# Coil spring gate closer

**Who needs it and why**
- Householders with a light timber garden gate or screen door, up to about 15 kg, that gets left open.
- They want a coil spring closer that they can fit and adjust themselves. The gate keeps its own hinges and latch.

**What it must do**
- Shut the gate from any opening up to 90 degrees.
- Offer at least two settings for such a gate. With the gate shut, the lightest gives at least 0.5 N m about the hinge line and the strongest at least 1.0 N m.
- Need no more than 50 N of hand force to set.
- Last 20,000 openings, about ten a day for five years.
- Come in one version for left-hung and right-hung gates.

**What it must fit**
- Flat, flush timber on post and gate, at least 25 mm thick. There is 50 mm of free width on each side of the hinge line.
- No more than 220 mm long, and no more than 30 mm off the timber with the gate shut.
- No more than 160 g with everything in the pack.
- The buyer has a drill and a No. 2 cross screwdriver. Anything else needed comes in the pack.

**Environment**
- Outdoors all year, in rain and frost, with a bright finish.
- Not for fire doors or pool gates, which have their own standards.

**Making it**
- 100,000 a year.
- We make small metal hardware. Our tools can have one side action at most.
- Assembly is by hand at a bench, with simple fixtures.

The designer's answer:

**Getting a coil across the hinge line**

The gate turns 90 degrees, and I allow 100 because people push. A torsion coil lying along the hinge line would take that turn as pure twist, but then both feet sit over the gap and their screws find no timber. So the coil crosses the hinge line at a slant, one foot on the post and one on the gate.

At 10 degrees the inner corner of the post foot still touches the hinge line. At 30 degrees the gate foot reaches almost 60 mm out, past the 50 mm allowed. At 20 degrees the feet stay about 12 mm clear of the line and reach 36 mm across the post and 44 mm across the gate.

The slant has a price. Of 100 degrees, cos 20° gives 94 degrees of twist and sin 20° gives 34 degrees of bow. A guide rod through the coil would stop it bowing, so I use two short shanks, each reaching about 19 to 20 mm in, and leave the middle free.

**The spring**

For 1.0 N m about the hinge line the coil must give 1.0 / cos 20° = 1.06 N m. I choose 2.8 mm EN 10270-1 DH wire, as strong as SH but meant for springs that move often, on a 15 mm mean diameter, with 24.4 turns. About one turn at each end sits on a seat, so 22.4 work. The rate is E d⁴ / (64 D n) = 206,000 × 61.5 / (64 × 15 × 22.4) = 590 N mm a radian.

The turns stand 5.3 mm apart. At 6.7 mm only 17.4 would work. Even with the second lock at 105 degrees, the wire's curvature would then raise the peak at the inside of the coil to about 1,650 MPa, 89% of the wire's strength and too much for repeated winding. A nearly closed coil at 3 mm pitch would strain the wire less, but it weighs about 100 g instead of 57 g, which breaks the 160 g limit. It also needs about 190 degrees of winding to give 1.06 N m. The open pitch keeps the turns apart as the coil bows.

Settings decide the stress. With quarter-turn steps from a first lock at 60 degrees, the next is at 150. Opening the gate takes that to 244 degrees, 2.5 N m and 1,170 MPa before any bow. Steps of 60 degrees put the locks at 60 and 120 degrees:

- First lock: 0.62 N m in the coil, 0.58 about the hinge line.
- Second lock: 1.24 N m, 1.16 about the hinge line. Wide open it is 2.2 N m, and 2,200 / 2.155 mm³ = 1,020 MPa.

Bow adds roughly 160 MPa, so the second lock reaches about 1,180 MPa, 63% of the wire's 1,860. Wire of 2.5 mm would need a third lock to reach 1.0 N m, and twist alone would then stress it to 1,170 MPa.

The coil is left-handed, and opening must always wind it tighter. For a gate hung on the other side, the top end goes on the post instead of the gate.

**Holding the ends of the wire**

Each end turns inward as a hook with a 2.8 mm inside radius, and its tang lies in a groove of the shank. If the hook took all 2.2 N m it would see 1,020 × 1.33 = 1,360 MPa. So the end turn is pressed onto a 12.5 mm seat; the free bore is 12.2 ±0.15 mm. Winding tightens its grip. Friction of 0.12 over some 280 degrees leaves e^-0.59 = 0.56 of the torque for the hook, about 750 MPa, before counting the press fit.

Beyond the seat the shank is 11.4 mm. On the second lock, wide open, the coil bore shrinks to 15 × 22.4 / 22.99 − 2.8 = 11.8 mm, so twist alone doesn't bind the working turns. That leaves 0.2 mm a side, which the bow uses up before the shank's end. The coil can rub there, so the shank's length and end radius must be worked out again for the bow.

**Winding and locking**

One shank belongs to the fixed bracket. The other is a capstan plug that turns in the wall of the adjusting bracket. A loose bar winds it and a loose pin locks it by lying on a rib beside the plug.

Bar and pin must be in the plug together. Through holes crossing on the axis would make them collide. I use four blind 3.2 mm holes, 60 degrees apart, in two rows 4 mm apart. Each runs 2.7 mm beside the axis and stops 0.9 mm past it, so none meets another.

Wide open, 2.2 N m on a lever of about 7 mm puts some 310 N on the pin; I design for 3 N m and 400 N. The pin loads the rib 1.5 mm outside a 6.1 mm deep seat. Pressure at the hole's mouth is 310 / 6.1 × (4 + 6 × 1.5 / 6.1) / 3 = 93 MPa, against about 220 MPa yield for Zamak 3. That load holds the pin in, and the pin, standing behind the wall, keeps the plug in.

The bar is 3 × 67 mm. With the hand 60 mm from the axis, the second lock takes about 21 N.

The plug has no holes for a third and fourth lock. The third, at 180 degrees, would take the wire to about 1,470 MPa on a fully opened gate, and to 1,700 at the inside of the coil, 91% of its strength. Wire so near its strength can snap beside someone. Of the four holes, two take the pin and two the bar. For each lock the bar starts 20 degrees from upright and swings over to 40 degrees on the other side, well clear of the timber. Wound on from the second lock, it meets the timber at about 240 degrees, short of the 300 where the next hole would lock.

**Castings, wire and plating**

At 100,000 a year the two brackets and the plug are die-cast zinc. A pressed steel bracket would need a separate spigot joined to it. The fixed bracket comes from a straight pull: its wall leans 16 degrees, and the parting climbs to the spigot's axis. The adjusting bracket needs the one permitted side action, for its bore. The plug's die splits along its axis and cores one lock hole; the other three are drilled in an indexing jig.

The castings get 25 micrometres of copper, nickel and chrome. The 11.7 mm journal runs in a drafted 12.0 to 12.1 mm bore, which leaves 0.2 to 0.3 mm of play after plating.

The spring is formed hook, coil and hook in one run, then zinc plated 12 micrometres and baked against hydrogen. The bar is cut from hard-drawn spring wire. I buy the 3 × 12 mm hardened pin and two 4 × 25 mm countersunk screws.

The screws go about 20 mm into the timber. At the fixed foot, 3 N m tips the bracket about an edge 7.4 mm from the screw, which pulls on it with roughly 400 N. At 12 N/mm² on diameter times length, softwood holds about 960 N. Two 1 mm spurs under each foot stop it swivelling.

**Putting it together**

At the bench, the spring's tang enters the spigot's groove and a fork between the coils presses the end turn onto its seat. I estimate 250 N, to be tested. The plug goes into the other end the same way, and the adjusting bracket slides over its head. Bar, pin and screws are packed loose.

On the shut gate, the buyer pushes the adjusting bracket home to the collar, drills pilots, drives both screws, winds, pins and removes the bar.

**Check against the brief**

- Closing torque, gate shut: met at nominal sizes, 0.58 and 1.16 N m. The first lock falls to 0.53 N m if the spring's ends are 5 degrees out, so that angle is to be tested on production springs.
- Opening to 90 degrees: the wire allows it on both locks. On the second its stress is 63% of its strength, under the usual limit of 70%. The bowed coil's clearance from the timber, and shutting a 15 kg gate against its latch, are to be tested.
- Hand force: met, 21 N at the second lock.
- Left and right hung: met.
- Length: met, 200 mm packed and 198 mm fitted. Height: met, 24.4 mm at the adjusting bracket's arch.
- Width: met, 44 mm at most. Timber: met, about 20 mm of screw in 25 mm.
- Mass: not shown yet. The pieces are estimated at 154 g with the plating, which leaves 6 g for the instructions and any error. A full pack must be weighed, and the castings thinned if it passes 160 g.
- Buyer's tools: met; bar and pin are in the pack.
- Side actions: met, one at most.
- 20,000 openings: to be tested on the second lock, and the main risk. There the inside of the coil goes from 665 MPa with the gate shut to 1,180 × 1.16 = 1,370 wide open, 74% of the wire's strength. That is 350 MPa either way about 1,020. For 100,000 windings from zero, torsion springs of unpeened wire are commonly allowed 53% of their strength, which by Gerber's curve equals 530 MPa either way about zero. So 350 / 530 + (1,020 / 1,860)² = 0.96, just under the 1 allowed, for five times the openings needed. The sum leaves out what plating and rubbing on the shanks do to the wire.
- Weather: to be tested.
- Fire doors and pool gates: not covered, and the instructions must say so.

Some weak spots remain. A steeper slant adds stress. Nothing damps the gate, so it can slam. That can crush fingers, and this risk isn't settled yet: the closing speed of a 15 kg gate must be measured, and a damper added if it can injure. The instructions must also warn of it and call for the lightest lock that shuts the gate. Play lets the plug tilt by 2 to 3 degrees, which uses about half of the 2.6 mm between coil and timber. If the gate is pushed to 100 degrees, the bowed coil meets the timber. Before release either the axis must be raised, within the 5.6 mm of height still free, or the gate needs a stop near 90 degrees, which the pack lacks. Zinc creeps under steady load, so the seats and the pin holes need a long test under preload.

design.py (build123d, millimetres) builds the pieces and their assembly, and ends with product, the parts list, where each made piece names the folder of its shop programs. Its other words: bodies: what moves as one, the first standing still; joins: how the copies of a body hold; joints: a tree, each at 0 in the pose drawn; stops: copies that meet at the end of a range; springs: their two ends; order: each copy with the way it comes from, and how far; show: about six seconds of the product at work; stands: false if it is held, hung or bolted down; mounted: what a wall, door or bench holds; comes_out: pulls right out; beside: lies by the product; flexes: a piece that bends as the hinge; yearly: how many are made in a year; spec: the ratings, loads, sizes and flows of such a product; turn: leaves its place by turning.

FILE: design.py
"""Coil spring gate closer, 200 mm, as sold: unwound, with its screws, tension bar and lock pin beside it.

One bracket is screwed to the post and, pushed home to the collar, one to the gate, at a slant across the hinge line.
The bar turns the capstan plug to wind the spring. While it holds, the pin is pushed to the floor of the hole that has
risen beside a rib; it lies on that rib and keeps the setting. The plug locks at 60 and 120 degrees, and each step adds 0.6 N m.
The first lock holds a light gate shut with 0.6 N m; the second with 1.2 N m, for 21 N on the bar.
The plug has no holes for a third and fourth lock, which would overstrain the spring on a fully opened gate.
"""
from math import cos, radians, sin, tan

from build123d import *


LENGTH = 200
AXIS_H = 11.5  # the spring's axis above the timber
FOOT_T, FOOT_W = 5.5, 25
DRAFT, WALL_DRAFT, EDGE_R = 3, 1, 0.5
SPUR_D, SPUR_H, SPUR_TAPER = 3, 1, 15  # two under each foot bite the timber and keep the foot from swivelling on its screw
HOLLOW_R, HOLLOW_TAPER = 2, 10  # hollows under the feet, which leave the metal round each screw solid

# Countersunk wood screw 4 x 25, and its clearance hole and 90 degree seat in each foot
SCREW_D, SCREW_L, SCREW_HEAD_D, SCREW_POINT = 4, 25, 8, 4.8
SCREW_CORE_D, SCREW_PITCH, SCREW_FLANK, SCREW_NECK, SCREW_FLAT = 2.9, 1.8, 25, 3.5, 0.15
RECESS_D, RECESS_W, RECESS_H = 4.4, 1, 2.4  # No. 2 cross recess
SCREW_HOLE_D, SINK_D = 5, 8.8

# Spring of drawn wire EN 10270-1 DH (1,860 MPa), left-handed, and mounted so that opening the gate winds it tighter
WIRE_D, COIL_R, PITCH = 2.8, 7.5, 5.34
COIL_X, FULL_TURNS = 27.1, 24
HOOK_R, HOOK_ANGLE, TANG_L = 1.5 * WIRE_D, 135, 2 * WIRE_D  # each end is hooked inward
PLUG_ROLL = 40  # the plug's groove from upright, with the spring unwound; it sets where the first lock falls

# Spigot and plug shank. Each end turn is pressed onto a seat, which it grips harder as it is wound and so spares its hook
SHANK_D, SHANK_END_R = 11.4, 1.2
SEAT_GRIP, SEAT_LEAD = 0.3, 2  # the seat is this much over the bore of the free coil, which is held to 0.15 either way
GROOVE_PLAY, GROOVE_DRAFT = 0.15, 2  # groove for the tang

# Fixed bracket, from its nose
NOSE_R, FIXED_FLARE, FIXED_TAPER = 6.5, 20, 18
FIXED_L, FIXED_H, FIXED_WALL_TAPER, FIXED_TOP_R = 22, 19.5, 27, 5.3
FIXED_KNEE_H, FIXED_KNEE_R = 7.5, 10  # where the flanks turn inward
FIXED_WALL_X, FIXED_LEAN, FIXED_ROOT_R = 18.5, 16, 1
FIXED_HOLE_X, SPIGOT_END_X, SPIGOT_ROOT_R = 9.2, 47, 0.8
FIXED_SPUR = (20.4, 10.3)
FIXED_HOLLOW = (14, 13, 20, 16, 2)  # start, its width, end, its width, depth

# Adjusting bracket, from the face of its wall
ADJ_L, ADJ_TAPER, ADJ_NOSE_W, ADJ_NOSE_R = 34, 11, 18, 5.5
ADJ_WALL_T, ARCH_CENTRE_H = 6.5, 15
BORE_D, BORE_DRAFT = 12, 0.5  # at its narrow end
ADJ_HOLE_X = 26.5
RIB_H, RIB_L, RIB_LEAN, RIB_ROOT_R, STEP_R = 9, 19, 10, 1.2, 0.7
POCKET_L, POCKET_W = 10.5, 15
POCKET_FLOOR = 4.5
ADJ_NOTCH = (-3, 15, 5, 15, 3)  # parts the wall's foot into two legs
ADJ_HOLLOW = (7.5, 15, 21.5, 14, 2)
ADJ_SPUR = (15, 9.4)  # near enough to the screw for it to draw them in

# Capstan plug, from the collar's face that bears on the wall
PLUG_SHANK_L = 23.5
COLLAR_D, COLLAR_T = 18, 2.5
COLLAR_GAP = 2  # unmounted, the bracket stands this far off the collar
JOURNAL_D, JOURNAL_L, JOURNAL_ROOT_R = BORE_D - 0.3, 15, 0.2
CORE_X, CORE_D, CORE_WEB = 3.2, 3.5, 2  # the journal is cored from both sides, between the rings that bear
LOCK_STEP, LOCKS, LOCK_ROWS = 60, (1, 2, 3, 4), (8.2, 12.2)  # blind holes in two rows, so that bar and pin never meet; 5 and 0 would be the third and fourth locks
LOCK_HOLE_D, LOCK_OFFSET, LOCK_PAST = 3.2, 2.7, 0.9  # each runs beside the axis to a floor past it, which sets the pin's depth
DRILL_POINT = 118

# Loose pieces
PIN_D, PIN_L, PIN_LEAD, PIN_LEAD_ANGLE = 3, 12, 0.5, 15  # hardened pin ISO 8734 3 x 12
BAR_D, BAR_L, BAR_CHAMFER = PIN_D, 67, 0.3

# On the gate
SLANT = 20  # the hinge line crosses the spring's middle at this slant
GATE_SQUARE, GATE_OPEN = 90, 100  # the closer has no stop: wide open, the bowed coil meets the timber
GATE_TORQUE = 3  # N m, wide open


def slope(angle):
    return tan(radians(angle))


AXIS_Z = SPUR_H + AXIS_H
ADJ_X = LENGTH - ADJ_L
PLUG_X = ADJ_X - COLLAR_GAP
SPIGOT_ROOT_X = FIXED_L + AXIS_H * slope(FIXED_LEAN)
SEAT_D = 2 * COIL_R - WIRE_D + SEAT_GRIP
HOOK_LEAD = HOOK_ANGLE - 90
COIL_ANGLE = 360 * FULL_TURNS + 180 + PLUG_ROLL - 2 * HOOK_LEAD
COIL_L = PITCH * COIL_ANGLE / 360
GROOVE_HALF = WIRE_D / 2 + GROOVE_PLAY
TANG_Y = HOOK_R - (COIL_R - HOOK_R) * sin(radians(HOOK_LEAD))
TANG_Z = (COIL_R - HOOK_R) * cos(radians(HOOK_LEAD))
PLUG_TANG_X = COIL_X + COIL_L - PLUG_X
LOCK_FLOORS = [Rot(LOCK_STEP * i, 0, 0) * Pos(LOCK_ROWS[i % 2], -LOCK_OFFSET, -LOCK_PAST) for i in LOCKS]
CORED_LOCKS = LOCK_FLOORS[2:3]  # the one that lies along the die's pull
DRILLED_LOCKS = [floor for floor in LOCK_FLOORS if floor not in CORED_LOCKS]


def spring_path():
    """The coil along z, and at each end a hook that lies square to it."""
    with BuildLine() as path:
        coil = Helix(PITCH, COIL_L, COIL_R, lefthand=True)
        for end, outward in ((0, -1), (1, 1)):
            start, turn = coil @ end, Axis((0, 0, 0), (0, 0, -outward))
            arm = Vector(start.X, start.Y) * HOOK_R / COIL_R
            hook = [start - arm + arm.rotate(turn, HOOK_ANGLE * i / 4) for i in range(5)]
            tang = arm.rotate(turn, HOOK_ANGLE + 90).normalized()
            Spline(hook, tangents=((coil % end) * outward, tang))
            Line(hook[-1], hook[-1] + tang * TANG_L)
    return path.wire()


def make_spring():
    path = spring_path()
    with BuildPart() as spring:
        with BuildSketch(Plane(path @ 0, z_dir=path % 0)):
            Circle(WIRE_D / 2)
        sweep(path=path)
    return spring.part


def tang_groove():
    """The room for a tang that lies at x = 0: open to +z and to -x. The hook lies over its rounded lip."""
    floor = TANG_Z - TANG_L - 2 * GROOVE_PLAY
    lip_r = HOOK_R - GROOVE_HALF - (TANG_Z - floor) * slope(GROOVE_DRAFT) - GROOVE_PLAY
    lip = TANG_Z + lip_r

    def half(z):
        return GROOVE_HALF + (z - floor) * slope(GROOVE_DRAFT)

    with BuildPart() as groove:
        with BuildSketch(Plane.YZ.offset(WIRE_D)) as section:
            Polygon((TANG_Y - half(floor), floor), (TANG_Y + half(floor), floor), (TANG_Y + half(COIL_R), COIL_R),
                    (-COIL_R, COIL_R), (-COIL_R, lip), (TANG_Y - half(lip), lip), align=None)
            fillet(section.vertices().group_by(Axis.Y)[1].sort_by(Axis.X)[-1], lip_r)
            fillet(section.vertices().group_by(Axis.Y)[0], EDGE_R)
        extrude(amount=-2 * PLUG_SHANK_L)
        split(bisect_by=Plane((GROOVE_HALF, 0, 0), z_dir=(-1, 0, slope(DRAFT))))
        closed_end = groove.faces().sort_by(Axis.X)[-1]
        fillet(closed_end.edges().filter_by_position(Axis.Z, floor - 1, lip + 0.1), EDGE_R - 0.1)
    return groove.part


def stub(d, length, end_r):
    """A round stub from x = 0 toward +x, its end drafted both ways from the parting."""
    with BuildPart() as part:
        with BuildSketch(Plane.YZ):
            Circle(d / 2)
        extrude(amount=length)
        for side in (1, -1):
            split(bisect_by=Plane((length, 0, 0), z_dir=(-1, 0, side * slope(DRAFT))))
        fillet(part.edges().filter_by(GeomType.ELLIPSE), end_r)
    return part.part


def shank(length, seat):
    """What stands in the coil, from x = 0 toward +x: the end turn's seat, its lead, and a guide that the coil clears."""
    with BuildPart() as part:
        with BuildSketch(Plane.XZ):
            Polygon((0, 0), (seat + SEAT_LEAD, 0), (seat + SEAT_LEAD, SHANK_D / 2), (seat, SEAT_D / 2), (0, SEAT_D / 2), align=None)
        revolve(axis=Axis.X)
        add(stub(SHANK_D, length, SHANK_END_R))
    return part.part


def spurs(x, y):
    with BuildPart() as part:
        with BuildSketch():
            with Locations((x, y), (x, -y)):
                Circle(SPUR_D / 2)
        extrude(amount=-SPUR_H, taper=SPUR_TAPER)
    return part.part


def hollow(start, start_w, end, end_w, depth):
    with BuildPart() as part:
        with BuildSketch() as outline:
            Polygon((start, -start_w / 2), (end, -end_w / 2), (end, end_w / 2), (start, start_w / 2), align=None)
            fillet(outline.vertices(), HOLLOW_R)
        extrude(amount=depth, taper=HOLLOW_TAPER)
        fillet(part.edges().group_by(Axis.Z)[-1], EDGE_R)
    return part.part


def rim(faces):
    """The edges round a run of faces."""
    edges = [edge for face in faces for edge in face.edges()]
    return ShapeList(edge for edge in edges if edges.count(edge) == 1)


def fixed_body():
    with BuildPart() as body:
        with BuildSketch():
            with BuildLine():
                nose = CenterArc((NOSE_R, 0), NOSE_R, 90 + FIXED_FLARE, 180 - 2 * FIXED_FLARE)
                far = PolarLine(nose @ 0, 2 * FIXED_L, FIXED_FLARE)
                near = PolarLine(nose @ 1, 2 * FIXED_L, -FIXED_FLARE)
                Line(far @ 1, near @ 1)
            make_face()
        extrude(amount=FIXED_KNEE_H, taper=FIXED_TAPER)
        extrude(body.faces().sort_by(Axis.Z)[-1], FIXED_H - FIXED_KNEE_H, taper=FIXED_WALL_TAPER)
        with BuildSketch(Plane.XZ) as side:  # above the axis the wall's back leans the other way
            high = FIXED_H + 1
            Polygon((-1, 0), (FIXED_L, 0), (SPIGOT_ROOT_X, AXIS_H), (SPIGOT_ROOT_X - (high - AXIS_H) * slope(WALL_DRAFT), high),
                    (FIXED_WALL_X + (high - FOOT_T) * slope(FIXED_LEAN), high), (FIXED_WALL_X, FOOT_T), (-1, FOOT_T), align=None)
            fillet([side.vertices().group_by(Axis.Y)[1].sort_by(Axis.X)[-1], side.vertices().sort_by(Axis.X)[-1]], FIXED_ROOT_R)
        extrude(amount=FOOT_W, both=True, mode=Mode.INTERSECT)
        fillet(body.edges().filter_by(Plane.XY).filter_by_position(Axis.Z, FIXED_KNEE_H - 0.1, FIXED_KNEE_H + 0.1), FIXED_KNEE_R)
        top = body.faces().sort_by(Axis.Z)[-1].edges().sort_by(Axis.Y)
        fillet([top[0], top[-1]], FIXED_TOP_R)
        front = body.faces().filter_by_position(Axis.Y, -0.1, 0.1).filter_by_position(Axis.Z, FOOT_T - 0.1, AXIS_H + 1).sort_by(Axis.X)[:3]
        fillet(rim(front), EDGE_R)
        root = FIXED_L + 1
        with Locations((root, 0, AXIS_H)):
            add(shank(SPIGOT_END_X - root, COIL_X + PITCH - root))
        seat = body.faces().filter_by(GeomType.CYLINDER).sort_by(Axis.X)[-2]
        fillet(rim([seat]).filter_by_position(Axis.X, FIXED_L, SPIGOT_ROOT_X), SPIGOT_ROOT_R)
    return body.part


def make_fixed_bracket():
    with BuildPart() as bracket:
        add(fixed_body())
        with Locations(Location((COIL_X, 0, AXIS_H), (0, 180, 0))):
            add(tang_groove(), mode=Mode.SUBTRACT)
        add(hollow(*FIXED_HOLLOW), mode=Mode.SUBTRACT)
        with Locations((FIXED_HOLE_X, 0, FOOT_T)):
            CounterSinkHole(SCREW_HOLE_D / 2, SINK_D / 2, counter_sink_angle=90)
        add(spurs(*FIXED_SPUR))
    return bracket.part


def wall_back(z):
    return ADJ_WALL_T - z * slope(WALL_DRAFT)


def bore(length):
    """The plug's bearing, from the back of the wall toward -x."""
    with BuildPart() as part:
        with BuildSketch(Plane.YZ.offset(ADJ_WALL_T)):
            with Locations((0, AXIS_H)):
                Circle(BORE_D / 2)
        extrude(amount=-length, taper=-BORE_DRAFT)
    return part.part


def make_adjusting_bracket():
    straight, high = ADJ_WALL_T + RIB_ROOT_R, 2 * ARCH_CENTRE_H
    with BuildPart() as bracket:
        with BuildSketch() as plan:
            with BuildLine():
                Polyline((straight, FOOT_W / 2), (-FOOT_T, FOOT_W / 2), (-FOOT_T, -FOOT_W / 2), (straight, -FOOT_W / 2))
                for s in (1, -1):
                    TangentArc((straight, s * FOOT_W / 2), (ADJ_L, s * ADJ_NOSE_W / 2), tangent=(1, 0))
                Line((ADJ_L, ADJ_NOSE_W / 2), (ADJ_L, -ADJ_NOSE_W / 2))
            make_face()
            fillet(plan.vertices().group_by(Axis.X)[-1], ADJ_NOSE_R)
        extrude(amount=RIB_H, dir=(0, 0, 1))
        draft(bracket.faces().filter_by(Plane.XY, reverse=True), Plane.XY, ADJ_TAPER)
        with BuildSketch(Plane.YZ):
            with BuildLine():
                reach = ARCH_CENTRE_H * cos(radians(ADJ_TAPER)) + FOOT_W / 2 * sin(radians(ADJ_TAPER))
                flank = PolarLine((FOOT_W / 2, 0), reach, 90 + ADJ_TAPER)
                arch = TangentArc(flank @ 1, (-(flank @ 1).X, (flank @ 1).Y), tangent=flank % 1)
                Polyline(arch @ 1, (-FOOT_W / 2, 0), flank @ 0)
            make_face()
        extrude(amount=straight)
        with BuildSketch(Plane.XZ) as side:
            Polygon((0, 0), (ADJ_L + 1, 0), (ADJ_L + 1, FOOT_T), (RIB_L, FOOT_T), (RIB_L - (RIB_H - FOOT_T) * slope(RIB_LEAN), RIB_H),
                    (wall_back(RIB_H), RIB_H), (wall_back(high), high), (high * slope(WALL_DRAFT), high), align=None)
            fillet(side.vertices().filter_by_position(Axis.X, RIB_L - 1, RIB_L + 1), STEP_R)
            fillet(side.vertices().sort_by_distance((wall_back(RIB_H), RIB_H, 0))[0], RIB_ROOT_R)
        extrude(amount=FOOT_W, both=True, mode=Mode.INTERSECT)
        cut_faces = [face for face in bracket.faces() if abs(face.center().Y) < 0.1 and 1 < face.center().Z < ARCH_CENTRE_H + 1 and face.center().X < ADJ_L - 2]
        fillet(rim(cut_faces).filter_by_position(Axis.Z, 1, high), EDGE_R)
        with BuildPart(mode=Mode.SUBTRACT) as pocket:
            with BuildSketch(Plane.XY.offset(POCKET_FLOOR)):
                with Locations((wall_back(POCKET_FLOOR) + POCKET_L / 2, 0)):
                    Rectangle(POCKET_L, POCKET_W)
            extrude(amount=RIB_H, taper=-WALL_DRAFT)
            fillet(pocket.edges().filter_by_position(Axis.Z, 0, RIB_H + 1), EDGE_R)
        mouth = bracket.edges().sort_by_distance((RIB_L - POCKET_L / 2, POCKET_W / 2, RIB_H))[0]
        fillet(mouth, EDGE_R)  # all round the pocket: the lock pin lies on this edge
        add([bore(ADJ_WALL_T), hollow(*ADJ_NOTCH), hollow(*ADJ_HOLLOW)], mode=Mode.SUBTRACT)
        with Locations((ADJ_HOLE_X, 0, FOOT_T)):
            CounterSinkHole(SCREW_HOLE_D / 2, SINK_D / 2, counter_sink_angle=90)
        add(spurs(*ADJ_SPUR))
    return bracket.part


def plug_body():
    rise = (COLLAR_D - SEAT_D) / 2 * slope(WALL_DRAFT)
    with BuildPart() as body:
        with BuildSketch(Plane.XZ) as half:
            Polygon((-COLLAR_T - rise, 0), (rise, 0), (rise, JOURNAL_D / 2), (0, COLLAR_D / 2), (-COLLAR_T, COLLAR_D / 2),
                    (-COLLAR_T - rise, SEAT_D / 2), align=None)
            fillet(half.vertices().group_by(Axis.Y)[-1], EDGE_R)
        revolve(axis=Axis.X)
        add(stub(JOURNAL_D, JOURNAL_L, EDGE_R))
        with Locations(Location((-COLLAR_T, 0, 0), (0, 180, 0))):
            add(shank(PLUG_SHANK_L, PITCH - PLUG_TANG_X - COLLAR_T))
        circles = body.edges().filter_by(GeomType.CIRCLE).filter_by(lambda e: e.radius < COIL_R)
        fillet(circles.filter_by_position(Axis.X, -COLLAR_T - 1, -COLLAR_T), EDGE_R)
        fillet(circles.filter_by_position(Axis.X, 0, 1), JOURNAL_ROOT_R)
    return body.part


def lock_hole(draft):
    """A blind hole, from its floor toward +z."""
    r = LOCK_HOLE_D / 2
    with BuildPart() as hole:
        with BuildSketch(Plane.XZ):
            Polygon((0, -r / slope(DRILL_POINT / 2)), (r, 0), (r + COIL_R * slope(draft), COIL_R), (0, COIL_R), align=None)
        revolve(axis=Axis.Z)
    return hole.part


def journal_cores():
    with BuildPart() as cores:
        with BuildSketch(Plane.XY.offset(CORE_WEB / 2)):
            with Locations((CORE_X, 0)):
                Circle(CORE_D / 2)
        extrude(amount=JOURNAL_D / 2, taper=-DRAFT)
        fillet(cores.edges().group_by(Axis.Z)[0], EDGE_R)
        mirror(about=Plane.XY)
    return cores.part


def plug_casting():
    with BuildPart() as plug:
        add(plug_body())
        add(journal_cores(), mode=Mode.SUBTRACT)
        with Locations((PLUG_TANG_X, 0, 0)):
            add(tang_groove(), mode=Mode.SUBTRACT)
        with Locations(CORED_LOCKS):
            add(lock_hole(WALL_DRAFT), mode=Mode.SUBTRACT)
    return plug.part


def make_capstan_plug():
    with BuildPart() as plug:
        add(plug_casting())
        with Locations(DRILLED_LOCKS):
            add(lock_hole(0), mode=Mode.SUBTRACT)
    return plug.part


def make_tension_bar():
    with BuildPart() as bar:
        Cylinder(BAR_D / 2, BAR_L, align=(Align.CENTER, Align.CENTER, Align.MIN))
        chamfer(bar.edges().filter_by(GeomType.CIRCLE), BAR_CHAMFER)
    return bar.part


def make_lock_pin():
    with BuildPart() as pin:
        Cylinder(PIN_D / 2, PIN_L, align=(Align.CENTER, Align.CENTER, Align.MIN))
        chamfer(pin.edges().filter_by(GeomType.CIRCLE), PIN_LEAD, angle=PIN_LEAD_ANGLE, reference=pin.faces().filter_by(GeomType.CYLINDER)[0])
    return pin.part


def make_wood_screw():
    tip, point, depth = -SCREW_L, SCREW_POINT - SCREW_L, SCREW_D / 3
    flank = depth * slope(SCREW_FLANK) + SCREW_FLAT / 2
    with BuildPart() as turn:
        with BuildSketch(Plane.XZ):
            Polygon((SCREW_D / 2 - depth, -flank), (SCREW_D / 2, -SCREW_FLAT / 2), (SCREW_D / 2, SCREW_FLAT / 2), (SCREW_D / 2 - depth, flank), align=None)
        sweep(path=Edge.make_helix(SCREW_PITCH, SCREW_PITCH, SCREW_D / 2), is_frenet=True)
    with BuildPart() as recess:
        Cone(RECESS_W / 2, RECESS_D / 2, RECESS_H, align=(Align.CENTER, Align.CENTER, Align.MAX))
        with BuildSketch():
            for angle in (0, 90):
                Rectangle(SCREW_HEAD_D, RECESS_W, rotation=angle)
        extrude(amount=-RECESS_H, mode=Mode.INTERSECT)
    with BuildPart() as screw:
        with Locations([(0, 0, -SCREW_NECK - SCREW_PITCH * i) for i in range(1, int((SCREW_L - SCREW_NECK) / SCREW_PITCH) + 1)]):
            add(turn.part)
        with BuildSketch(Plane.XZ):
            Polygon((0, tip), (SCREW_D, tip + 2 * SCREW_POINT), (SCREW_D, 0), (0, 0), align=None)
        revolve(axis=Axis.Z, mode=Mode.INTERSECT)
        with BuildSketch(Plane.XZ):
            Polygon((0, 0), (0, tip), (SCREW_FLAT, tip), (SCREW_CORE_D / 2, point), (SCREW_CORE_D / 2, (SCREW_CORE_D - SCREW_HEAD_D) / 2 - SCREW_FLAT),
                    (SCREW_HEAD_D / 2, -SCREW_FLAT), (SCREW_HEAD_D / 2, 0), align=None)
        revolve(axis=Axis.Z)
        add(recess.part, mode=Mode.SUBTRACT)
    return screw.part


SPRING_AT = Pos(COIL_X, 0, AXIS_Z) * Rot(-HOOK_LEAD, 0, 0) * Rot(0, 90, 0)
TANG_TIPS = [list((SPRING_AT * spring_path()) @ end) for end in (0, 1)]


def lying(x, y, d, heading, tilt=0):
    """Lays a round piece of diameter d on the floor."""
    return Pos(x, y, d / 2) * Rot(0, 0, heading) * Rot(0, 90 - tilt, 0)


if __name__ == "__main__":
    screw = make_wood_screw()
    assembly = Compound(children=[
        Pos(0, 0, SPUR_H) * make_fixed_bracket(),  # Fixed bracket-1
        SPRING_AT * make_spring(),  # Spring-1
        Pos(PLUG_X, 0, AXIS_Z) * Rot(-PLUG_ROLL, 0, 0) * make_capstan_plug(),  # Capstan plug-1
        Pos(ADJ_X, 0, SPUR_H) * make_adjusting_bracket(),  # Adjusting bracket-1
        lying(63.7, -42, BAR_D, 2) * make_tension_bar(),  # Tension bar-1
        lying(68.7, -45, PIN_D, -3) * make_lock_pin(),  # Lock pin-1
        lying(104.3, -27.3, SCREW_HEAD_D, 14, 5.7) * screw,  # Wood screw-1
        lying(109, -35, SCREW_HEAD_D, 2, 5.7) * screw,  # Wood screw-2
    ])

product = {
    "name": "Coil spring gate closer",
    "yearly": 100000,
    "stands": False,
    "mounted": ["Fixed bracket-1", "Adjusting bracket-1"],
    "beside": ["Tension bar-1", "Lock pin-1", "Wood screw-1", "Wood screw-2"],

    "pieces": {  # the castings are Zamak 3 under copper, nickel and chrome; the steel pieces carry bright zinc and no chrome
        "Fixed bracket": {"folder": "fixed_bracket", "material": "zinc", "finish": "chrome"},
        "Adjusting bracket": {"folder": "adjusting_bracket", "material": "zinc", "finish": "chrome"},
        "Capstan plug": {"folder": "capstan_plug", "material": "zinc", "finish": "chrome"},
        "Spring": {"folder": "spring", "material": "spring steel", "finish": "chrome-bright zinc"},
        "Tension bar": {"folder": "tension_bar", "material": "spring steel", "finish": "chrome-bright zinc"},
        "Lock pin": {"bought": "hardened_dowel_pin 3x12", "finish": "chrome-bright zinc"},
        "Wood screw": {"bought": "WOOD 4x25", "finish": "chrome-bright zinc"},
    },
    "bodies": {"post": ["Fixed bracket-1", "Spring-1"], "plug": ["Capstan plug-1"], "gate": ["Adjusting bracket-1"]},
    "joins": [["Fixed bracket-1", "Spring-1", "press"], ["Capstan plug-1", "Spring-1", "press"]],

    "joints": [
        {"name": "swing", "type": "hinge", "on": "post", "moves": "plug", "at": [COIL_X + COIL_L / 2, 0, SPUR_H],
         "axis": [-cos(radians(SLANT)), -sin(radians(SLANT)), 0], "range": [0, GATE_OPEN], "flexes": "Spring-1"},
        {"name": "capstan", "type": "turn-slide", "on": "plug", "moves": "gate", "at": [ADJ_X, 0, AXIS_Z], "axis": [1, 0, 0],
         "range": {"slide": [-COLLAR_GAP, JOURNAL_L], "turn": [0, 360]}, "comes_out": True},
    ],
    "stops": [{"joint": "capstan.slide", "at": -COLLAR_GAP, "between": ["Adjusting bracket-1", "Capstan plug-1"]}],
    "springs": [{"copy": "Spring-1", "from": ["post", TANG_TIPS[0]], "to": ["plug", TANG_TIPS[1]]}],
    "order": [
        {"put": ["Fixed bracket-1"]},
        {"put": ["Spring-1"], "from": [1, 0, 0], "travel": 30},  # a fork between the coils presses each end turn onto its seat
        {"put": ["Capstan plug-1"], "from": [1, 0, 0], "travel": 60},
        {"put": ["Adjusting bracket-1"], "from": [1, 0, 0], "travel": 80},
        # The loose pieces are only packed with the closer, in any order; the installer fits them
        {"put": ["Tension bar-1", "Wood screw-1"], "from": [0, 0, 1], "travel": 20},
        {"put": ["Lock pin-1", "Wood screw-2"], "from": [0, 0, 1], "travel": 20},
    ],
    "show": [
        {"move": {"capstan.slide": -COLLAR_GAP}, "seconds": 0.5},
        {"move": {"swing": GATE_SQUARE}, "seconds": 2.2},
        {"move": {"swing": 0}, "seconds": 1.2},
        {"move": {"swing": GATE_SQUARE / 2}, "seconds": 1.3},
        {"move": {"swing": 0}, "seconds": 0.8},
    ],
    "spec": {"size": [LENGTH, None, None], "grams": 154, "use": "outdoor", "loads": [
        {"joint": "swing", "newton_metres": GATE_TORQUE},
        {"on": "Adjusting bracket-1", "newtons": round(1000 * GATE_TORQUE / (POCKET_W / 2)), "way": [0, 0, -1],
         "at": [ADJ_X + LOCK_ROWS[0], -POCKET_W / 2 - EDGE_R, SPUR_H + RIB_H]},  # the lock pin on its rib
    ]},
}
